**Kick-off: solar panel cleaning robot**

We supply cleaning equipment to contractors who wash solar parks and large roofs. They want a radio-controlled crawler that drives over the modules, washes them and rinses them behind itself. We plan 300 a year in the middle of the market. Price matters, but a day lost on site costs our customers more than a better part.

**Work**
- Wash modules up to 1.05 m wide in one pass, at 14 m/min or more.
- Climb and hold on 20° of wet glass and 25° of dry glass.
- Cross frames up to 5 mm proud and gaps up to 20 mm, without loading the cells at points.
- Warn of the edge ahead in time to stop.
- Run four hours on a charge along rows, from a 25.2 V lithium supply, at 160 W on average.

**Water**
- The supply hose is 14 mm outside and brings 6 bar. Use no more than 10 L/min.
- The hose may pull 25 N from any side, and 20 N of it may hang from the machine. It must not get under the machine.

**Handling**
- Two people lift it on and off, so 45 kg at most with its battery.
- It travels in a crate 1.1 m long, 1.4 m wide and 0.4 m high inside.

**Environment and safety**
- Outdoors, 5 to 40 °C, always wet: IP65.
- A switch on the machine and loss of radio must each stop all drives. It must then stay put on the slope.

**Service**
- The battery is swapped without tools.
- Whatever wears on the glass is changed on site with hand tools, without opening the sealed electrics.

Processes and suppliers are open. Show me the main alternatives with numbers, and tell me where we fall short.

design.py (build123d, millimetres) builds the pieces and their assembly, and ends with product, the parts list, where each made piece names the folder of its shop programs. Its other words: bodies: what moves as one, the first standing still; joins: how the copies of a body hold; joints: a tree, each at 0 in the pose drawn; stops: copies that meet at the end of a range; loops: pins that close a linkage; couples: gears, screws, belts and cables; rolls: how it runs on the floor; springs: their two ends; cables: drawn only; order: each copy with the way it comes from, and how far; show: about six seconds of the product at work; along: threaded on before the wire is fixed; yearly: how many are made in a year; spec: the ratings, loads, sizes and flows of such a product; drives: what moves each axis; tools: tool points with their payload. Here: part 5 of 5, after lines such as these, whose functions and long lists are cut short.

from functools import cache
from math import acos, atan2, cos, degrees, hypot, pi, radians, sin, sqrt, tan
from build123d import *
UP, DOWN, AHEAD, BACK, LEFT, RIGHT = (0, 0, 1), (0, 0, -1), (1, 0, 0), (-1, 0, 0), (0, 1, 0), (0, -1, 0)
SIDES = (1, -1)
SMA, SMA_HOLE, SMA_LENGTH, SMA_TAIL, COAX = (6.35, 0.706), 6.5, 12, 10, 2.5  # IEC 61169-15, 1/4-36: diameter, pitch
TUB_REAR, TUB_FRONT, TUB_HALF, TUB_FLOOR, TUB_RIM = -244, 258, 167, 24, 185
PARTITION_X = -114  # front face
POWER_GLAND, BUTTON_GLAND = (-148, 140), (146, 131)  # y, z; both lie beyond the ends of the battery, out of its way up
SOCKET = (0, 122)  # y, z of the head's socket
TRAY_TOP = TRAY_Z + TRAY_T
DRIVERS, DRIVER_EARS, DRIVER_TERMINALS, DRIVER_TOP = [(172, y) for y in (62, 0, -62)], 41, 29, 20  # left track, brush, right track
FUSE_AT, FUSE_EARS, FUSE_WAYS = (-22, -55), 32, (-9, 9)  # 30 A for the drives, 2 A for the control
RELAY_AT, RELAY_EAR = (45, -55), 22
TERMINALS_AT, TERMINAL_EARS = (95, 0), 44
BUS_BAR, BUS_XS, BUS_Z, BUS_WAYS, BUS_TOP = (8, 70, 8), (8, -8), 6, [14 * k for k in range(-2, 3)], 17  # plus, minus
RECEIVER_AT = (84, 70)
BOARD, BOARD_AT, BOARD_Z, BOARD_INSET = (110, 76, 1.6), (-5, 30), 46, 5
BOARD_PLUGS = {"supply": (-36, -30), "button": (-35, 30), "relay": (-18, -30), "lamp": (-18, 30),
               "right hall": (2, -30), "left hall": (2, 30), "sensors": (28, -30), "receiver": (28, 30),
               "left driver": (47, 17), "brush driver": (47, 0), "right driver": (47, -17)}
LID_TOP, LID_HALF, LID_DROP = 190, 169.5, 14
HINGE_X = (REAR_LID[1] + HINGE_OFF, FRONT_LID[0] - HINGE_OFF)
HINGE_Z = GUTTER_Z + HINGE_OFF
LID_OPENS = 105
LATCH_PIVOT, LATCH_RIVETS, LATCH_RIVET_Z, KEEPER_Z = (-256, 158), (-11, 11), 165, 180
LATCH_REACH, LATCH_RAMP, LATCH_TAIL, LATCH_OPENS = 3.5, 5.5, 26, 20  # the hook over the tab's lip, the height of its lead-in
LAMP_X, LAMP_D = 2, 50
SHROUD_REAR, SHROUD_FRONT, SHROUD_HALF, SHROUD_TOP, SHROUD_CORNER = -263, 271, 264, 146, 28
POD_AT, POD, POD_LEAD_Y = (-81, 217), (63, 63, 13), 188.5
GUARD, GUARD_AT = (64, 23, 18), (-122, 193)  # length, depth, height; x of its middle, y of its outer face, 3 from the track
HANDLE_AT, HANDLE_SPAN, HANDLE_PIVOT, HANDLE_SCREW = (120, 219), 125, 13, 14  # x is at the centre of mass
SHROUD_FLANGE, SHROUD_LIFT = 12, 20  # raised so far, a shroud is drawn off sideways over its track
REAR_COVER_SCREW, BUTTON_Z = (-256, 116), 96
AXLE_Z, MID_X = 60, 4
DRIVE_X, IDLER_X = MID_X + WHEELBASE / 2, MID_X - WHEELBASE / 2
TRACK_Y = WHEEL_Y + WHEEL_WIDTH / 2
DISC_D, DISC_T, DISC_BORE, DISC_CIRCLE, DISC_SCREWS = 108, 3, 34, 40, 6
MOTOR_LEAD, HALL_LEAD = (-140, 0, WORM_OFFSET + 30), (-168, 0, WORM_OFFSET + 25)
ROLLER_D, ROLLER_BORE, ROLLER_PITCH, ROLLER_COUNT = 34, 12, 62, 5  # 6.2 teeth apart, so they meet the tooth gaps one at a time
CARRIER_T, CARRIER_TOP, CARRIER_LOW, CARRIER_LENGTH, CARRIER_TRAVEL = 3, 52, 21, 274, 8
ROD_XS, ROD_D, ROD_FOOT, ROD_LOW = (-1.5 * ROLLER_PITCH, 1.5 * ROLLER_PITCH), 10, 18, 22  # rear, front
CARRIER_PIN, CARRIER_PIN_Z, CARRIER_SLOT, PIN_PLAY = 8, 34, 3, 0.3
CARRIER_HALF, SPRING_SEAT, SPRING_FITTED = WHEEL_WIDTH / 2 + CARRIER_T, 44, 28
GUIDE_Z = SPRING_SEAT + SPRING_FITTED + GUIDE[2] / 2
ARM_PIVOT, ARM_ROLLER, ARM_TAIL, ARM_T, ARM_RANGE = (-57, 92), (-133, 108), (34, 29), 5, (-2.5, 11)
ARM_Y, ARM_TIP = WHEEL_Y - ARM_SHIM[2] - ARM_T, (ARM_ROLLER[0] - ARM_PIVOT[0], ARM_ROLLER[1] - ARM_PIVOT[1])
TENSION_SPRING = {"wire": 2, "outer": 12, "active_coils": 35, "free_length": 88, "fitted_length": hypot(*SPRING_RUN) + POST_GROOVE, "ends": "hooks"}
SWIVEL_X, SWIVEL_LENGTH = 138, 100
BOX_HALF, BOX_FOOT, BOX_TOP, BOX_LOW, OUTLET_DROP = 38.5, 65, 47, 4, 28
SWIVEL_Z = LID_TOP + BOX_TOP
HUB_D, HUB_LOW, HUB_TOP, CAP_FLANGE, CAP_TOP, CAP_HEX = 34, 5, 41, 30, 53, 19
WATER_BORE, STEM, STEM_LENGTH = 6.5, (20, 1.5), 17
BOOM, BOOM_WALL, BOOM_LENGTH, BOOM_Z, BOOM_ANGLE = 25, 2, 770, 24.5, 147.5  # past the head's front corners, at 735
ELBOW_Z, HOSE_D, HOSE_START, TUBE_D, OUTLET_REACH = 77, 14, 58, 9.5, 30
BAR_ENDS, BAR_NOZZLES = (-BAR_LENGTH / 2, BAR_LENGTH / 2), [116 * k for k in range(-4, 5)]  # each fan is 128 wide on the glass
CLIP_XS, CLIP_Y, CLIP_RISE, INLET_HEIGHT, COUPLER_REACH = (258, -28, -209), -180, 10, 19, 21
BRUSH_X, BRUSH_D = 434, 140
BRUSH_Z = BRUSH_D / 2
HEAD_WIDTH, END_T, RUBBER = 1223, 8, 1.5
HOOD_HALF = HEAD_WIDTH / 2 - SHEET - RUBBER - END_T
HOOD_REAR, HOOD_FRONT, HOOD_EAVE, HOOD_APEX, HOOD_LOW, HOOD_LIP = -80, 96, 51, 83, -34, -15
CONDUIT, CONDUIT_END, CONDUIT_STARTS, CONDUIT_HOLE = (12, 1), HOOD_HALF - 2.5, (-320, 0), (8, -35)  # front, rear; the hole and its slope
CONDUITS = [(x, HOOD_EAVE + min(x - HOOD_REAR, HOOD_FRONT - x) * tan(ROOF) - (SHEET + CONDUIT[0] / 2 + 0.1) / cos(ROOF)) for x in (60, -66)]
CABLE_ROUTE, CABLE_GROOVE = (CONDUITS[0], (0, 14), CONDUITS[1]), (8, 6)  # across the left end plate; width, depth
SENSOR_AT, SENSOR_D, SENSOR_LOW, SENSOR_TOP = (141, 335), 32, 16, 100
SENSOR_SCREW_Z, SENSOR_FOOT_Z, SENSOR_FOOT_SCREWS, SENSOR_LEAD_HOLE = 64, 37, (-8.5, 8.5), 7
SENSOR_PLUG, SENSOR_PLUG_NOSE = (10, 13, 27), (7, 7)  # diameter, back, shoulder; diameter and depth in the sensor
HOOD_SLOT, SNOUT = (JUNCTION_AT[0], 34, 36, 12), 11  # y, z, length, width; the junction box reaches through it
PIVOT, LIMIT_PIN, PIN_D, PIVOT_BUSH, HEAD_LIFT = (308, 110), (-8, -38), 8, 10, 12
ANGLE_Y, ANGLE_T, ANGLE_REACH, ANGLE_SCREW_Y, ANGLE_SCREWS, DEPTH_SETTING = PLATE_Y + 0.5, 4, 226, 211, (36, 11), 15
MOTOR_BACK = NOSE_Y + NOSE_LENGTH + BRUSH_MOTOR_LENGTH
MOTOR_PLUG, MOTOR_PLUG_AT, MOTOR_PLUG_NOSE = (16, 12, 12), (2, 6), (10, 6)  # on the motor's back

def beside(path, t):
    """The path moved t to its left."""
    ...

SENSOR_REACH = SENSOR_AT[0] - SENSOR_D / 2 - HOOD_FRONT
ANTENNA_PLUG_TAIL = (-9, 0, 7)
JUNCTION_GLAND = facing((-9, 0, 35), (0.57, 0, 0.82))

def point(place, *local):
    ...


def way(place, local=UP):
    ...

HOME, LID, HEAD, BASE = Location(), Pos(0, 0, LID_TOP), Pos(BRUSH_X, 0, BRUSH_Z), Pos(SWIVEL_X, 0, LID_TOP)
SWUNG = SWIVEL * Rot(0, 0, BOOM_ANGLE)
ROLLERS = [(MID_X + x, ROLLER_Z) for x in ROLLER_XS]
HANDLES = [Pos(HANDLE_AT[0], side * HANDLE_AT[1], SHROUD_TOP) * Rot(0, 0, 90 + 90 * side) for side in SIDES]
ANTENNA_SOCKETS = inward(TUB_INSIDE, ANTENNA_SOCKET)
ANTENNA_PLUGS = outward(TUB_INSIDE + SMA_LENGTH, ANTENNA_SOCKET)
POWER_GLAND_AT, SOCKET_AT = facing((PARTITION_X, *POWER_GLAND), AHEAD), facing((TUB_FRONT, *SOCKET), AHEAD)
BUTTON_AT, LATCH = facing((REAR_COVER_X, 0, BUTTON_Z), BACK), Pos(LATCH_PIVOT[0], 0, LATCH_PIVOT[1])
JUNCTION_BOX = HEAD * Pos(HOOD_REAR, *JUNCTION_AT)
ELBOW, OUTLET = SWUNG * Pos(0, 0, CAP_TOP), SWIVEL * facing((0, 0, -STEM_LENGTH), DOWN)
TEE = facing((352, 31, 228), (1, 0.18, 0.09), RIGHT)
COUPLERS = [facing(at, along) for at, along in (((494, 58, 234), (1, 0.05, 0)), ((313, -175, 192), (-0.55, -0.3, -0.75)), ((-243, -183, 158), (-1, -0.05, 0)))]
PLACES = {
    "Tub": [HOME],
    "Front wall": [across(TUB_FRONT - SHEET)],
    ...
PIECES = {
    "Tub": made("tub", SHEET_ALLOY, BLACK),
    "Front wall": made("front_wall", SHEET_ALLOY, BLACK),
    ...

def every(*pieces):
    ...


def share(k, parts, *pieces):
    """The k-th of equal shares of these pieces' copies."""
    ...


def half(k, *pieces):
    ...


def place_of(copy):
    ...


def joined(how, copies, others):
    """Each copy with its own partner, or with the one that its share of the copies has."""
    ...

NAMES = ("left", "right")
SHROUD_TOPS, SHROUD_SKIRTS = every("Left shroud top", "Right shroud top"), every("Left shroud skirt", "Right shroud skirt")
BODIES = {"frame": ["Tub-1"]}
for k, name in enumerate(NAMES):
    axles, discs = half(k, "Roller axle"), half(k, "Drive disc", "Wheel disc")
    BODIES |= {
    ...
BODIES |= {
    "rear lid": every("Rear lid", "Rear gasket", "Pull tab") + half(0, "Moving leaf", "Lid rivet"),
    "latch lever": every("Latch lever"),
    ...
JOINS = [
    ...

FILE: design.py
    *joined("weld", every("Plunger nut"), every("Left head angle", "Right head angle")),
    *joined("weld", every("Bar arm"), ["Rinse bar-1"]),
    ["Rear cover skirt-1", "Rear cover top-1", "weld"], ["Pull tab-1", "Rear lid-1", "weld"], ["Lid stiffener-1", "Front lid-1", "weld"],
    # clinch nuts, dowels and standoffs; the bus bars come seated in their block
    *joined("press", every("Lug nut"), every("Cover lug")),
    *joined("press", every("Cheek nut"), every("Cheek lug")),
    *joined("press", every("Wall nut"), ["Front wall-1"]),
    *joined("press", every("Tray post"), ["Tub-1"]),
    *joined("press", every("Board post"), ["Tray-1"]),
    *joined("press", every("Handle nut"), every("Handle bracket")),
    *joined("press", every("Block nut"), every("Shroud lug")),
    *joined("press", every("Base nut"), ["Lid stiffener-1"]),
    *joined("press", every("Locator"), every("Rib bar")),
    *joined("press", every("Arm stop"), every("Side plate")),
    *joined("press", every("Hood nut"), ["Hood-1"]),
    *joined("press", every("Bus bar"), ["Terminal block-1"]),
    # bearings, bushes, seals and clips
    *joined("press", every("Pivot bush"), every("Side plate")),
    *joined("press", every("Guide bush"), every("Guide block")),
    *joined("press", every("Drive bearing outer"), every("Bearing housing")),
    *joined("press", every("Shaft seal"), every("Bearing housing")),
    *joined("press", every("Drive bearing inner"), every("Drive shaft")),
    *joined("snap", every("Shaft circlip"), every("Drive shaft")),
    *joined("press", every("Idler bearing outer"), every("Idler wheel")),
    *joined("press", every("Idler bearing inner"), every("Idler eccentric")),
    *joined("snap", every("Idler circlip"), every("Idler eccentric")),
    *joined("press", every("Arm hub"), every("Tension arm")),
    *joined("press", every("Arm bush"), every("Arm hub")),
    *joined("snap", every("Rod clip"), every("Carrier rod")),
    *joined("snap", every("Pin clip"), every("Carrier pin")),
    *joined("press", every("Lead grommet"), every("Sensor bracket")),
    *joined("press", every("Swivel bush", "Upper swivel bush"), ["Boom hub-1"]),
    ["Spindle circlip-1", "Spindle-1", "snap"], ["Hose ferrule-1", "Hose elbow-1", "crimp"],
    ["Brush bearing inner-1", "End hub-1", "press"], ["Brush bearing outer-1", "Right end plate-1", "glue"], ["Nose bearing inner-1", "Drive hub-1", "press"],
    # self-adhesive parts
    *joined("glue", every("Front gasket", "Rear gasket"), every("Front lid", "Rear lid")),
    *joined("glue", every("Antenna pod"), SHROUD_TOPS),
    *joined("glue", every("Tube clip"), ["Right shroud top-1"]),
    *joined("glue", every("Lid washer"), ["Front wall-1"]),
    ["Receiver-1", "Tray-1", "glue"],
    ["Battery plug-1", "Battery-1", "press"],  # its two sprung contacts hold it, and it pulls out by hand
    ["Head plug-1", "Head socket-1", "press"],  # a bayonet ring locks it
    ["Motor plug-1", "Brush motor-1", "press"],  # it seals on an O-ring, and a catch locks it
    ["Battery strap-1", "Cradle-1", "tie"], ["Battery strap-1", "Battery-1", "tie"]]  # it closes on itself by hook and loop
# Every screw but the thumb and lid screws and those that hold a shroud on is set in thread locker, which seals those whose thread lies in the floor or a lid.
# The guide, motor and axle screws pass through plain holes, so each has a bonded seal under its head; the lid screws end in closed nuts. Those nuts, the
# tray posts and all rivets are set wet in sealant. Hinge leaves, latch, side plates, bearing housings, junction box and swivel base are bedded on sealant.
# Glands, breathers, sockets and lamp bring their own gaskets. None of these films is drawn


def hinge(name, on, moves, at, axis=LEFT, **more):
    return {"name": name, "type": "hinge", "on": on, "moves": moves, "at": at, "axis": axis, **more}


def stop(joint, at, *between):
    return {"joint": joint, "at": at, "between": between}


JOINTS = [
    # The plungers are drawn engaged; with their rings pulled, head and rinse bar come off
    hinge("head pivot", "frame", "head angles", (PIVOT[0], 0, PIVOT[1]), RIGHT, range=[0, HEAD_LIFT], holds_by="load"),
    # At the full depth bristles and blade press with about 35 N and 25 N: 5 N m against the 14 N m of the head's weight, so it stays on its stop.
    # At 0 the bristles just touch the glass. It is set with the head raised; bristles and blade then bend on the glass, but are drawn unbent
    {"name": "bristle depth", "type": "slide", "on": "head angles", "moves": "head", "at": (BRUSH_X + HOOD_REAR, 0, BRUSH_Z + ANGLE_SCREWS[0]), "axis": DOWN,
     "range": [0, DEPTH_SETTING], "after": {"head pivot": HEAD_LIFT}, "holds_by": ["Angle washer-1", "Left head angle-1"]},
    hinge("brush", "head", "brush", (BRUSH_X, 0, BRUSH_Z)),
    hinge("boom", "frame", "boom", (SWIVEL_X, 0, SWIVEL_Z + BOOM_Z), UP),
    hinge("latch", "frame", "latch lever", (LATCH_PIVOT[0], 0, LATCH_PIVOT[1]), RIGHT, range=[0, LATCH_OPENS], holds_by=["Latch lever-1", "Latch base-1"]),
    # The front lid is screwed down at work, and swings on its hinges only for service, so it counts with the frame
    hinge("battery lid", "frame", "rear lid", (HINGE_X[0], 0, HINGE_Z), range=[0, LID_OPENS], after={"latch": LATCH_OPENS, "boom": -60}, holds_by="hand")]
STOPS = [stop("head pivot", 0, "Head plunger-2", "Side plate-1"), stop("head pivot", HEAD_LIFT, "Head plunger-2", "Side plate-1"),
         stop("bristle depth", 0, "Angle screw-1", "Left head angle-1"), stop("bristle depth", DEPTH_SETTING, "Angle screw-1", "Left head angle-1"),
         stop("battery lid", 0, "Rear gasket-1", "Rear wall-1"), stop("battery lid", LID_OPENS, "Moving leaf-1", "Fixed leaf-1")]
COUPLES, LOOPS, SPRINGS = [], [], []
for k, (name, side) in enumerate(zip(NAMES, SIDES)):
    y, n = side * TRACK_Y, k + 1
    rear_pin, front_pin = ((MID_X + x, y, CARRIER_PIN_Z) for x in ROD_XS)
    JOINTS += [
        hinge(f"{name} track", "frame", f"{name} drive wheel", (DRIVE_X, y, AXLE_Z)),
        hinge(f"{name} idler", "frame", f"{name} idler wheel", (IDLER_X, y, AXLE_Z)),
        *[{"name": f"{name} {end} suspension", "type": "slide", "on": "frame", "moves": f"{name} {end} rod", "at": (MID_X + x, y, GUIDE_Z), "axis": UP, "range": [0, CARRIER_TRAVEL]}
          for end, x in zip(("rear", "front"), ROD_XS)],
        hinge(f"{name} carrier pitch", f"{name} front rod", f"{name} carrier", front_pin),
        hinge(f"{name} tensioner", "frame", f"{name} arm", (ARM_PIVOT[0], side * (ARM_Y + ARM_T / 2), ARM_PIVOT[1]), RIGHT, range=list(ARM_RANGE)),
        hinge(f"{name} handle", "frame", f"{name} grip", point(HANDLES[k], 0, 0, HANDLE_PIVOT), (-side, 0, 0), range=[0, 90], holds_by="hand"),
        *[hinge(f"{name} roller {i + 1}", f"{name} {'carrier' if i < ROLLER_COUNT else 'arm'}", f"{name} roller {i + 1}", (x, y, z))
          for i, (x, z) in enumerate([*ROLLERS, ARM_ROLLER])]]
    LOOPS.append({"type": "slot", "between": [f"{name} carrier", f"{name} rear rod"], "at": rear_pin, "axis": LEFT, "along": AHEAD})
    for end, i, spring in (("rear", 2 * n - 1, f"Carrier spring-{n}"), ("front", 2 * n, f"Front carrier spring-{n}")):
        STOPS += [stop(f"{name} {end} suspension", 0, f"Rod clip-{i}", f"Guide block-{i}"), stop(f"{name} {end} suspension", CARRIER_TRAVEL, f"Carrier rod-{i}", f"Guide block-{i}")]
        SPRINGS.append({"copy": spring, "from": [f"{name} {end} rod", point(place_of(spring), 0, 0, 0)], "to": ["frame", point(place_of(spring), 0, 0, SPRING_FITTED)]})
    STOPS += [*[stop(f"{name} tensioner", end, f"Tension arm-{n}", f"Arm stop-{n}") for end in ARM_RANGE],
              stop(f"{name} handle", 0, f"Handle grip-{n}", f"Handle foot-{2 * n}"), stop(f"{name} handle", 90, f"Handle grip-{n}", f"Handle foot-{2 * n}")]
    COUPLES.append({"follows": f"{name} idler", "drive": f"{name} track", "between": [f"Idler wheel-{n}", f"Drive wheel-{n}"], "belt": f"Track-{n}"})
    COUPLES += [{"follows": f"{name} roller {i + 1}", "drive": f"{name} track", "between": [roller, f"Drive wheel-{n}"], "belt": f"Track-{n}"} for i, roller in enumerate(half(k, "Roller"))]
    SPRINGS += [{"copy": copy, "from": [f"{name} arm", point(place_of(copy), 0, 0, 0)], "to": ["frame", point(place_of(copy), 0, 0, TENSION_SPRING["fitted_length"])]}
                for copy in half(k, "Tension spring")]


# ---------------------------------------------------------------- cables, tubes and hose
def lead(d, colour, *corners, body="frame", last=None, frame=HOME):
    """A cable through corners, which are rounded to a little over three diameters."""
    spots = [Vector(point(frame, *corner)) for corner in corners]
    runs = [(b - a).normalized() for a, b in zip(spots, spots[1:])]
    through = [(spots[0], runs[0])]
    for spot, before, after in zip(spots[1:], runs, runs[1:]):
        reach = 3.3 * d * tan(radians(before.get_angle(after)) / 2)
        through += [(spot - before * reach, before), (spot + after * reach, after)]
    through.append((spots[-1], runs[-1]))
    bodies = [body if last is None or k < len(through) / 2 else last for k in range(len(through))]
    return {"d": d, "finish": f"{colour} rubber", "through": [[on, [round(v, 2) for v in at], [round(v, 4) for v in run]] for on, (at, run) in zip(bodies, through)]}


def arch(d, colour, start, end, top):
    """From one upright terminal to another."""
    return lead(d, colour, start, (*start[:2], top), (*end[:2], top), end)


def board_plug(name, pin=0):
    x, y = BOARD_PLUGS[name]
    return BOARD_AT[0] + x + pin, BOARD_AT[1] + y, BOARD_Z + BOARD[2]


def on_tray(at, dx, dy, height):
    return at[0] + dx, at[1] + dy, TRAY_TOP + height


def passing(place, length, sense=1):
    return [["frame", point(place, 0, 0, k * sense * length), [sense * v for v in way(place)]] for k in (-1, 1)]


FUSE_IN, (FUSE_OUT, FUSE_TAP) = on_tray(FUSE_AT, -19, 0, 20), (on_tray(FUSE_AT, 19, dy, 20) for dy in FUSE_WAYS)
PLUS_WAYS, MINUS_WAYS = ([on_tray(TERMINALS_AT, dx, dy, BUS_TOP) for dy in BUS_WAYS] for dx in BUS_XS)  # feed, right, brush and left driver, board
PLUG_TOP = point(PLACES["Battery plug"][0], 0, 0, 14)
SOCKET_BACK = point(SOCKET_AT, 0, 0, -18)
BAR_MOUTH, PIPE_MOUTH = PLACES["Pipe inlet"]
COIL_AT = (-376, 736)


def battery_lead(colour, dx, dz, end):
    """Over the pack's end and down into the lane beside it, where it stays when the plug is laid over the rim and the pack is lifted."""
    (x, y, z), lane, low = PLUG_TOP, POWER_GLAND[0], POWER_GLAND[1] + dz
    high = low + 28
    return lead(4, colour, (x + dx, y, z), (x + dx, y, high), (x + dx, lane, high), (x + dx, lane, low), (PARTITION_X + 45, lane, low), (*end[:2], low + 16), end)


def antenna_lead(side, plug):
    """It lies in a loop on its guard, so the shroud is drawn 120 off before the plug has to be undone."""
    (x, y, z), shelf = point(plug, *ANTENNA_PLUG_TAIL), SHROUD_TOP - 12
    outer, inner, (turn, mouth) = side * POD_LEAD_Y, side * (TUB_HALF + 4.5), (GUARD_AT[0] + k * (4 - GUARD[0] / 2) for k in SIDES)
    return lead(COAX, "black", (POD_AT[0], outer, SHROUD_TOP), (POD_AT[0], outer, shelf), (turn, outer, shelf), (turn, inner, shelf), (mouth, inner, shelf), (x - 5, y, z), (x, y, z))


def receiver_lead(side, socket):
    (x, y, z), end = point(socket, 0, 0, SMA_TAIL), on_tray(RECEIVER_AT, 14, 6 * side, 14)
    return lead(COAX, "black", (x, y, z), (x, side * 90, z), (*end[:2], z), end)


def in_duct(aside, beyond):
    """Where a lead lies, as (x, z): in the front conduit, at the knee of the groove and in the rear conduit."""
    front, knee, rear = (Vector(spot) for spot in beside(CABLE_ROUTE, aside))
    return [tuple(spot)[:2] for spot in (front + (front - knee).normalized() * beyond, knee, rear + (rear - knee).normalized() * beyond)]


def to_junction(x, y, z):
    """From the groove along the rear conduit, and down to the junction box's snout."""
    snout = HOOD_SLOT[0] + HOOD_SLOT[2] / 2 - 1
    low_x, low_z = x - CONDUITS[1][0] + HOOD_REAR + SNOUT - 4.5, z - CONDUITS[1][1] + HOOD_SLOT[1]
    return [(x, y, z), (x, CONDUIT_STARTS[1] - 4, z), (low_x, snout + 6, low_z), (low_x, snout, low_z)]


def sensor_lead(side):
    y, deep = side * SENSOR_AT[1], HOOD_HALF + CABLE_GROOVE[1] - 1.6
    (x0, z0), (x1, z1), (x2, z2) = in_duct(1.6 * side, 1.5)
    rise = x0 + (z0 - SENSOR_FOOT_Z) / tan(radians(-CONDUIT_HOLE[1]))
    return lead(3, "black", (HOOD_FRONT + SENSOR_REACH + SENSOR_PLUG_NOSE[1], y, SENSOR_FOOT_Z), (rise, y, SENSOR_FOOT_Z), (x0, y, z0), (x0, deep, z0), (x1, deep, z1),
                *to_junction(x2, deep, z2), body="head", frame=HEAD)


def motor_lead(colour, side):
    """One loose turn behind the motor lets its tube be drawn 70 off the end plate, where fingers reach the plug."""
    _, (x1, z1), (x2, z2) = in_duct(1.4 * side, -1.5)
    (x, z), shallow = MOTOR_PLUG_AT, HOOD_HALF + 1.5
    coil = beside([(x - MOTOR_PLUG[0] / 2, z), (-17, z), (-17, -16), (17, -16), (17, z), CABLE_ROUTE[1]], 1.4 * side)
    return lead(2.5, colour, *[(x, MOTOR_BACK + rise, z) for (x, z), rise in zip(coil, (6, 6, 10, 15, 20))], (x1 + 0.3 * (x2 - x1), shallow, z1 + 0.3 * (z2 - z1)),
                *to_junction(x2, shallow, z2), body="head", frame=HEAD)


def head_lead():
    """Its loop under the front cover lets the unpinned head stand 200 ahead, where a hand reaches the plug."""
    inlet = JUNCTION_BOX * JUNCTION_GLAND
    loop = [(point(SOCKET_AT, 0, 0, 46), AHEAD), ((328, 24, 118), (0, 1, -0.2)), ((330, 90, 108), LEFT), ((332, 113, 131), UP), ((334, 90, 154), RIGHT), ((346, 30, 154), (0.3, -1, 0))]
    arch_over = [((368, -26, 163), RIGHT), (point(inlet, 0, 0, 17), way(inlet, DOWN)), (point(inlet, 0, 0, 0), way(inlet, DOWN))]
    return {"d": 7, "finish": "black rubber", "through": [[body, at, run] for body, spots in (("frame", loop), ("head", arch_over)) for at, run in spots]}


def hose():
    """From the elbow through the boom, and on to the coil that lies on the glass."""
    slope = -0.2
    inside = [((HOSE_START, 0, ELBOW_Z), AHEAD), ((170, 0, ELBOW_Z - 13), (1, 0, slope)), ((295, 0, BOOM_Z + 14), (1, 0, slope)), ((400, 0, BOOM_Z), AHEAD),
              ((BOOM_LENGTH, 0, BOOM_Z), AHEAD), ((BOOM_LENGTH + 110, -20, BOOM_Z - 45), (1, -0.5, -0.9))]
    through = [["boom", point(SWUNG, *at), way(SWUNG, run)] for at, run in inside] + [["boom", (-616, 626, 70), (0.25, 1, -0.8)]]
    for k in range(21):
        a, r = radians(160 - 45 * k), 200 - 3 * k
        through.append(["boom", (round(COIL_AT[0] + r * cos(a)), round(COIL_AT[1] + r * sin(a)), HOSE_D / 2 + 0.5), (round(sin(a), 3), round(-cos(a), 3), 0)])
    return {"d": HOSE_D, "finish": "#ff9a1e plastic", "through": through}


# Supply rails
#   25.2 V battery, 30 A fuse: battery plug, 4 mm2 pair through the partition gland, fuse holder, main relay, the terminal block's two bus bars
#   25.2 V drives, 6 A mean, 28 A peak: from the bus bars, each on its own terminal, to three H-bridge drivers (limits 9, 10 and 9 A), 2.5 mm2 pairs.
#     Along a row the tracks pull 65 N at 0.27 m/s through 36 %: 49 W; the brush drags 30 N at 2.2 m/s through 72 %, with seals and water 100 W
#   25.2 V control, 0.3 A: the fuse holder's 2 A way to the control board and the power button; it feeds relay coil, lamp and, by a 0.2 A fuse, the sensors
#     Together 157 W: the 806 Wh last 5.1 h, and the lamp calls the robot back at 15 %, after 4.4 h
#   5 V, 0.1 A: the board's regulator; microcontroller, receiver, Hall sensors, driver inputs
# Loads and inputs
#   left and right track motors: their drivers, 2 x 1.5 mm2; Hall cables to the board; the worms lock themselves, so no brake output
#   brush motor: middle driver, head socket and plug, junction box, 2 x 1 mm2 in the rear conduit, groove of the left end plate, plug on the motor
#   edge sensors: board inputs, by the same plug, junction box, conduit and groove, and on through the front conduit to a plug in each bracket
#   warning lamp and relay coil: the board's low-side switches; antennas: coax, a plug and a sealed socket in each side of the tub, coax to the receiver
#   power button: in series with the board and the relay coil, so releasing it, or losing the radio, cuts all three drives
# Sheathed leads of two to seven cores, and the battery's two-pole plug, are each drawn as one
CABLES = [
    battery_lead("red", 5, 2.2, FUSE_IN), battery_lead("black", -5, -2.2, MINUS_WAYS[0]),
    arch(4, "red", FUSE_OUT, on_tray(RELAY_AT, -7, 0, 28), 86), arch(4, "red", on_tray(RELAY_AT, 7, 0, 28), PLUS_WAYS[0], 86),
    *[arch(3, colour, ways[3 - k], on_tray(at, -DRIVER_TERMINALS, dy, DRIVER_TOP), top + 4 * k)
      for k, at in enumerate(DRIVERS) for colour, ways, dy, top in (("red", PLUS_WAYS, -16, 74), ("black", MINUS_WAYS, -6, 88))],
    *[arch(3, "grey", board_plug(f"{name} driver"), on_tray(at, -DRIVER_TERMINALS, 14, DRIVER_TOP), 104) for name, at in zip(("left", "brush", "right"), DRIVERS)],
    *[arch(6, "black", on_tray(at, DRIVER_TERMINALS, 0, DRIVER_TOP), point(motor, *MOTOR_LEAD), 150) for at, motor in zip(DRIVERS[::2], PLACES["Track motor"])],
    *[arch(4, "grey", point(motor, *HALL_LEAD), board_plug(f"{name} hall"), 140) for name, motor in zip(NAMES, PLACES["Track motor"])],
    arch(2, "red", FUSE_TAP, board_plug("supply"), 78), arch(2, "black", MINUS_WAYS[4], board_plug("supply"), 82),
    arch(3, "grey", board_plug("relay"), on_tray(RELAY_AT, 0, 9, 28), 92),
    *[arch(1.5, colour, board_plug("receiver", dx), on_tray(RECEIVER_AT, -14, 2 * dx, 14), 76 - dx)
      for colour, dx in (("red", -3.75), ("black", -1.25), ("white", 1.25), ("yellow", 3.75))],
    lead(6, "black", on_tray(DRIVERS[1], DRIVER_TERMINALS, -4, DRIVER_TOP), (DRIVERS[1][0] + DRIVER_TERMINALS, -4, SOCKET[1]), (SOCKET_BACK[0], -4, SOCKET[1])),
    lead(4, "grey", board_plug("sensors"), (*board_plug("sensors")[:2], SOCKET[1]), (SOCKET_BACK[0], 4, SOCKET[1])),
    lead(3, "black", (LAMP_X, 0, LID_TOP - 14), (LAMP_X, 0, 152), (-10, -40, 152), (-56, -40, 140), (-56, 40, 140), (*board_plug("lamp")[:2], 120), board_plug("lamp")),  # slack for the lid
    lead(3, "black", point(BUTTON_AT, 0, 0, -26), (-260, 0, BUTTON_Z), (-260, 28, 108), (-280, 60, 120), (-280, *BUTTON_GLAND),
         (board_plug("button")[0], *BUTTON_GLAND), (*board_plug("button")[:2], BUTTON_GLAND[1]), board_plug("button")),
    *map(antenna_lead, SIDES, ANTENNA_PLUGS), *map(receiver_lead, SIDES, ANTENNA_SOCKETS),
    head_lead(), motor_lead("red", 1), motor_lead("black", -1),
    *[sensor_lead(side) for side in SIDES],
    # water: swivel to tee to nozzle pipe; tee to rinse bar; supply hose
    {"d": TUBE_D, "finish": "#dfe3e3 plastic", "through": [
        ["frame", (SWIVEL_X + OUTLET_REACH - 14, 0, SWIVEL_Z - OUTLET_DROP), AHEAD], ["frame", (SWIVEL_X + OUTLET_REACH, 0, SWIVEL_Z - OUTLET_DROP), AHEAD],
        ["frame", (215, 6, 211), (1, 0.18, 0.1)], *passing(TEE, COUPLER_REACH + 5), *passing(COUPLERS[0], COUPLER_REACH),
        ["head", (546, 34, 218), (-0.1, -1, -0.7)], ["head", point(PIPE_MOUTH, 0, 0, 45), way(PIPE_MOUTH, DOWN)], ["head", point(PIPE_MOUTH, 0, 0, 5), way(PIPE_MOUTH, DOWN)]]},
    {"d": TUBE_D, "finish": "#dfe3e3 plastic", "through": [
        ["frame", point(TEE, 10, 0, 0), way(TEE, AHEAD)], ["frame", point(TEE, 30, 0, 0), way(TEE, AHEAD)], ["frame", (370, -105, 216), (-0.15, -1, -0.1)], *passing(COUPLERS[1], COUPLER_REACH),
        *[["frame", (x + dx, CLIP_Y, SHROUD_TOP + CLIP_RISE), BACK] for x, dx in ((CLIP_XS[0], 6), (CLIP_XS[1], 0), (CLIP_XS[2], -6))], *passing(COUPLERS[2], COUPLER_REACH),
        ["frame", point(BAR_MOUTH, 0, 0, 50), way(BAR_MOUTH, DOWN)], ["frame", point(BAR_MOUTH, 0, 0, 5), way(BAR_MOUTH, DOWN)]]},
    hose()]

# ---------------------------------------------------------------- order of assembly
def put(copies, source=UP, travel=200):
    return {"put": [copies] if isinstance(copies, str) else list(copies), "from": source, "travel": travel}


def axial(copies, travel=25, local=UP):
    """Fasteners and the like come along their own axes, one step for each direction."""
    ways = {}
    for copy in copies:
        ways.setdefault(way(place_of(copy), local), []).append(copy)
    return [put(some, source, travel) for source, some in ways.items()]


def past_gutter(copies, travel, shift):
    """Lowered into the tub beside the gutter, shifted under it, and put in along their axes."""
    return [{"put": [copy], "path": [way(place_of(copy), (0, 0, travel)), shift, (0, 0, 200)]} for copy in copies]


def built(name, steps, source=UP, travel=200):
    """A group that is built aside, then put in."""
    return [{"group": name, "steps": steps}, put(f"@{name}", source, travel)]


def bearing(piece, n, source, travel):
    return put([f"{piece} outer-{n}", f"{piece} inner-{n}"], source, travel)


def running_gear(k):
    name, n = NAMES[k], k + 1
    outside, inside = (0, SIDES[k], 0), (0, -SIDES[k], 0)
    rollers, axles = half(k, "Roller"), half(k, "Roller axle")

    def my(*pieces):
        return half(k, *pieces)

    def disc(wheel, face):
        screws = share(2 * k + wheel, 4, "Disc screw")[DISC_SCREWS * face:DISC_SCREWS * (face + 1)]
        return [put(my("Drive disc", "Wheel disc")[2 * wheel + face], (inside, outside)[face], 20), *axial(screws)]

    return [
        *built(f"{name} side plate", [put(my("Side plate")), *axial(my("Pivot bush", "Plate post", "Arm stop"))], outside, 50),
        *built(f"{name} brackets", [put(my("Handle bracket", "Shroud lug")), *axial(my("Handle nut", "Block nut"), 8)], outside, 30), *axial(my("Shroud screw")),
        put(my("Idler axle"), outside, 30), *axial(my("Axle washer"), 10), *axial(my("Axle screw"), 20),
        *built(f"{name} carrier", [
            put(my("Carrier")), put(my("Carrier rod"), UP, 40), *axial(my("Carrier pin"), 65), put(my("Pin clip"), BACK, 15), *axial(my("Rod screw")),
            put(my("Carrier spring", "Front carrier spring"), UP, 55),
            *built(f"{name} guides", [put(my("Guide block")), put(my("Guide bush"), UP, 25)], UP, 30), put(my("Rod clip"), BACK, 20),
            *built(f"{name} rollers", [put(axles[:-1]), put(rollers[:-1], outside, 55)], DOWN, 40), *axial(my("Outer roller screw", "Inner roller screw"))], outside, 100),
        *[step for piece in ("Guide seal", "Guide screw") for step in (*past_gutter(my(piece)[:2], 25, (60, 0, 0)), *axial(my(piece)[2:]))],
        put(my("Arm pivot"), outside, 100),
        *built(f"{name} tension arm", [put(my("Tension arm")), *axial(my("Arm hub"), 10), *axial(my("Arm bush"), 12, DOWN), *axial(my("Arm post")),
                                       *axial(my("Arm shim")), put(axles[-1], outside, 20), *axial(my("Arm axle screw")), put(rollers[-1], outside, 55),
                                       *axial(my("Arm roller washer")), *axial(my("Arm roller screw"))], outside, 100),
        *axial(my("Pivot washer"), 70), *axial(my("Pivot lock washer"), 70), *axial(my("Pivot screw"), 70),
        put(my("Track motor", "Track motor output")),
        *built(f"{name} drive bearing", [
            put(my("Bearing housing")), bearing("Drive bearing", 2 * n - 1, inside, 15), put(my("Drive spacer"), outside, 45), bearing("Drive bearing", 2 * n, outside, 20),
            put(my("Shaft seal"), outside, 10), put(my("Drive shaft"), outside, 95), put(my("Shaft circlip"), inside, 45),
            put(my("Motor key", "Wheel key"), AHEAD, 10)], outside, 60),
        *axial(my("Motor seal"), 10), *axial(my("Motor screw"), 30),
        *built(f"{name} drive wheel", [put(my("Drive wheel")), *disc(0, 0)], outside, 70),
        *built(f"{name} idler wheel", [put(my("Idler wheel")), bearing("Idler bearing", 2 * n - 1, inside, 15), *disc(1, 0), put(my("Idler spacer"), outside, 50),
                                       bearing("Idler bearing", 2 * n, outside, 15), put(my("Idler eccentric"), inside, 65), put(my("Idler circlip"), outside, 10)], outside, 80),
        # The track goes on with the eccentric turned forward. The spring is hooked on, the eccentric is turned back until the arm stands as drawn,
        # and the wheel's screw clamps it; a stretched track is reset the same way, from outside
        put(my("Track"), outside, 70), *disc(0, 1), *disc(1, 1), put(my("Tension spring"), UP, 40), *axial(my("Wheel washer")), *axial(my("Wheel screw"))]


def shroud(k):
    """It comes off again by the four screws of its handle and bar block, with both lids shut."""
    name = f"{NAMES[k]} shroud"
    return [*axial(half(k, "Antenna plug"), 8),
            {"group": name, "steps": [put(SHROUD_TOPS[k]), put(half(k, "Lead guard"), DOWN, 20), put(SHROUD_SKIRTS[k], DOWN, 30),
                                      put(half(k, "Antenna pod") + (every("Tube clip") if k else []), UP, 20)]},
            {"put": [f"@{name}"], "path": [(0, 0, SHROUD_LIFT), (0, SIDES[k] * 100, 0)]},
            put(half(k, "Handle foot", "Handle grip"), UP, 20), *axial(half(k, "Handle screw")), put(half(k, "Bar block"), BACK, 20), *axial(half(k, "Block screw"))]


def hinges(k):
    return [*[put([f"Fixed leaf-{n}", f"Moving leaf-{n}"], (AHEAD, BACK)[k], 20) for n in (2 * k + 1, 2 * k + 2)], *axial(half(k, "Lid rivet"), 10)]


def pipe_fittings(k):
    nozzles = (every("Nozzle")[:len(BAR_NOZZLES)], every("Nozzle")[len(BAR_NOZZLES):])[k]
    return axial(nozzles + half(k, "Pipe inlet", "Pipe plug"), 12)


HEAD_ORDER = [
    put("Hood-1"), put(every("Front conduit", "Rear conduit"), DOWN, 100), *axial(every("Hood nut"), 10),
    *built("sensors", [put(every("Sensor bracket")), *axial(every("Sensor plug", "Plug screw"), 30), put(every("Edge sensor"), AHEAD, 20), *axial(every("Sensor screw"), 15)], AHEAD, 20),
    *axial(every("Bracket screw"), 15), put(every("Lead grommet"), BACK, 12),
    put("Junction box-1", BACK, 20), *axial(every("Junction screw"), 15),
    put(every("Nut plate"), DOWN, 100),
    *[step for k, angle in enumerate(every("Left head angle", "Right head angle"))
      for step in built(f"{NAMES[k]} head angle", [put(angle), *axial(half(k, "Plunger nut"), 10)], BACK, 20)],
    *axial(every("Angle washer")), *axial(every("Angle screw")),
    *built("nozzle pipe", [put("Nozzle pipe-1"), *pipe_fittings(1)], DOWN, 100),
    # The leads are threaded, bare end first, to the junction box's terminals, and laid in the open groove; its cover follows
    put("Left end plate-1", LEFT, 20), *axial(half(0, "Hood screw") + every("Pipe set screw"), 15),
    put("Groove cover-1", RIGHT, 15), *axial(every("Groove cover screw"), 12),
    # The motor is plugged in beside its place and screwed on from inside the hood; it is changed the same way, and the end plate stays
    {"group": "motor end", "steps": [
        put("Motor tube-1"), put(every("Brush motor", "Brush motor shaft"), LEFT, 220), *axial(every("Nose screw"), 30), put("Brush key-1", AHEAD, 10),
        *built("drive hub", [put("Drive hub-1"), bearing("Nose bearing", 1, LEFT, 15)], RIGHT, 40), *axial(["Drive hub screw-1", "Motor plug-1"])]},
    {"put": ["@motor end"], "path": [(0, -20, 0), (0, 0, -160)]}, *axial(every("Tube screw"), 15),
    # The brush is raised into the hood 230 to the right of its place, and pushed over the motor tube; it is changed the same way
    {"group": "roller", "steps": [put("End hub-1"), bearing("Brush bearing", 1, RIGHT, 15), put("Right end plate-1", RIGHT, 15), put("Brush-1", LEFT, 45), *axial(every("Hub screw"), 50)]},
    {"put": ["@roller"], "path": [(0, -230, 0), (0, 0, -160)]},
    *axial(half(1, "Hood screw"), 15),
    put(every("Rail spacer"), BACK, 20),
    *built("squeegee", [put("Blade bar-1"), put("Blade-1", BACK, 20), put("Rail-1", BACK, 30), *axial(every("Rail screw"))], DOWN, 60), *axial(every("Rail post screw"), 35),
    put(every("Ledge", "Ledge corner"), AHEAD, 10), put("Front skirt-1", AHEAD, 20), put("Front strip-1", AHEAD, 20),
    *[put(half(k, piece), (0, side, 0), 45) for k, side in enumerate(SIDES) for piece in ("End skirt", "End strip")],
    *axial(every("Front strip screw", "Land screw", "End strip screw", "Strip stud")), *axial(every("Strip nut"))]

ORDER = [
    put("Tub-1"), put(every("Tray post"), DOWN, 20), *built("front wall", [put("Front wall-1"), *axial(every("Wall nut"), 8)]),
    put(every("Rear wall", "Partition", "Cradle")), put("Gutter-1", UP, 30), *built("lugs", [put(every("Cover lug")), *axial(every("Lug nut"), 8)], BACK, 20),
    *built("cheek lugs", [put(every("Cheek lug")), *axial(every("Cheek nut"), 8)], AHEAD, 20),
    *past_gutter(["Gland-2", "Power gland-1"], 20, (40, 0, 0)), *axial(["Gland-1", *every("Head socket", "Breather", "Antenna socket")], 20),
    *axial(every("Gland nut", "Power gland nut", "Socket nut", "Breather nut", "Antenna nut"), 20), *axial(every("Lid washer"), 10),
    *running_gear(0), *running_gear(1),
    *built("electrics", [put("Tray-1"), put(every("Board post"), DOWN, 15), put(every("Motor driver", "Fuse holder", "Main relay", "Receiver", "Control board"), UP, 30),
                         put(every("Terminal block", "Bus bar"), UP, 30), *axial(every("Unit screw", "Board screw"))]), *axial(every("Tray screw"), 160),
    *built("rear cover", [put("Rear cover top-1"), put("Rear cover skirt-1", DOWN, 20), *axial(["Power button-1"], 30), *axial(["Button nut-1"], 30)], BACK, 80),
    *axial(every("Rear cover screw")),
    # The strap's tails are looped through the empty cradle and laid aside; they are closed once the pack is in
    {"put": ["Battery strap-1"], "in_place": "threaded"}, put("Battery-1"), put("Battery plug-1", UP, 80),
    *built("rear lid", [put("Rear lid-1"), put("Pull tab-1", BACK, 20), put("Rear gasket-1", DOWN, 30), *hinges(0)], UP, 50), *axial(half(0, "Deck rivet")),
    put(every("Latch base", "Latch lever"), BACK, 70), *axial(every("Latch rivet"), 10),
    *built("front lid", [put("Front lid-1"), *built("stiffener", [put("Lid stiffener-1"), *axial(every("Base nut"), 10)], DOWN, 50), put("Front gasket-1", DOWN, 50),
                         put(every("Lamp base", "Lamp lens"), UP, 20), *axial(["Lamp nut-1"]),
                         *built("rib bars", [put(every("Rib bar")), put(every("Locator"), UP, 20)], UP, 20), *axial(every("Rib screw")),
                         put("Swivel base-1", UP, 20), *axial(every("Base screw")), *axial(every("Base rivet"), 10), *hinges(1)], UP, 60),
    *axial(half(1, "Deck rivet") + every("Lid screw")),
    *built("front cover", [put("Front cover-1"), put(every("Cheek"), DOWN, 30)], AHEAD, 100), *axial(every("Cheek screw", "Front cover screw"), 15),
    # The head stands ahead on its slack lead while it is plugged in; it is then pushed home with its plungers held back in their rest position
    *axial(["Head plug-1"]), *built("head", HEAD_ORDER, AHEAD, 120), *axial(every("Head plunger"), 25),
    *built("swivel", [
        put("Swivel box-1"), put("Box doubler-1", DOWN, 50), put(every("Box back", "Box front"), DOWN, 50), put("Spindle-1", UP, 20), *axial(["Spindle nut-1"], 40), *axial(["Outlet elbow-1"], 40),
        *built("hub", [put("Boom hub-1"), put("Swivel bush-1", DOWN, 15), put("Upper swivel bush-1", UP, 25),
                       put("Boom-1", way(SWUNG, AHEAD), 70), *axial(every("Boom screw"), 15)], UP, 45),
        put("Thrust washer-1", UP, 20), put("Spindle circlip-1", UP, 20), put("Swivel seal-1", UP, 10), put("Swivel cap-1", UP, 20), put("Hose elbow-1", UP, 15), *axial(["Hose ferrule-1"], 35)], UP, 30),
    *axial(every("Thumb screw"), 12),
    *shroud(0), *shroud(1),
    *built("rinse bar", [put("Rinse bar-1"), put(every("Bar arm"), AHEAD, 20), *pipe_fittings(0)], BACK, 40), *axial(every("Bar plunger"), 30),
    put(every("Tee", "Coupler"), UP, 100)]


def sprung(rear, front):
    """Both carriers, with their rods pushed in so far."""
    return {f"{name} {end} suspension": travel for name in NAMES for end, travel in (("rear", rear), ("front", front))}


product = {
    "name": "Solar panel cleaning robot",
    "yearly": 300,
    "pieces": PIECES,
    "bodies": BODIES,
    "joins": JOINS,
    "joints": JOINTS,
    "stops": STOPS,
    "loops": LOOPS,
    "couples": COUPLES,
    "springs": SPRINGS,
    # The tracks lie on the glass; the wheels that are named here run inside them
    "rolls": {"along": AHEAD, "wheels": [[f"{name} track", f"Drive wheel-{k + 1}"] for k, name in enumerate(NAMES)]},
    # brush: 0.48 N m x 10 x 90 %, 300 r/min; the peaks are the drivers' current limits
    "drives": [*[{"joint": f"{name} track", "by": half(k, "Track motor", "Track motor output"), "rated": 8.6, "peak": 14, "speed": 300} for k, name in enumerate(NAMES)],
               {"joint": "brush", "by": every("Brush motor", "Brush motor shaft"), "rated": 4.3, "peak": 5.5, "speed": 1800}],
    "tools": [{"on": "Brush-1", "at": (BRUSH_X, 0, 0), "payload_kg": 0}],
    "cables": CABLES,
    "order": ORDER,
    "show": [{"move": {"brush": 540, "boom": 15}, "seconds": 0.7, "steady": True},
             {"move": {"roll": 400, "brush": 1800, "boom": 40}, "seconds": 1.6, "steady": True},
             {"move": {"roll": 480, "brush": 2160, "head pivot": 8}, "seconds": 0.4, "steady": True},
             {"move": {"roll": 630, "brush": 2700, "head pivot": 0, **sprung(0, CARRIER_TRAVEL)}, "seconds": 0.6, "steady": True},
             {"move": {"roll": 780, "brush": 3240, **sprung(CARRIER_TRAVEL, 0)}, "seconds": 0.6, "steady": True},
             {"move": {"roll": 860, "brush": 3600, "boom": 55, **sprung(0, 0)}, "seconds": 0.4, "steady": True},
             {"light": True, "seconds": 0.4},
             {"move": {"roll": 460, "brush": 4860, "boom": 20}, "seconds": 1.6, "steady": True}],
    "spec": {"grams": 42000,
             "volts": 25.2, "watts": 160, "ip": 65, "run_hours": 4, "size": [None, HEAD_WIDTH, None],
             "flows": [{"of": "water", "bar": 6, "in": point(ELBOW, HOSE_START - 2, 0, ELBOW_Z - CAP_TOP), "out": point(OUTLET, OUTLET_REACH - 16, 0, OUTLET_DROP - STEM_LENGTH), "bore": 6},
                       *[{"of": "water", "bar": 6, "in": point(mouth, 0, 0, 3), "out": point(PLACES["Nozzle"][k], 0, 0, 7), "bore": 3} for mouth, k in ((BAR_MOUTH, 0), (PIPE_MOUTH, -1))]],
             "loads": [{"on": "Boom-1", "newtons": 20, "way": DOWN, "at": point(SWUNG, BOOM_LENGTH, 0, BOOM_Z)},  # the hanging hose
                       *[{"on": grip, "newtons": 210, "way": UP} for grip in every("Handle grip")]]},
}
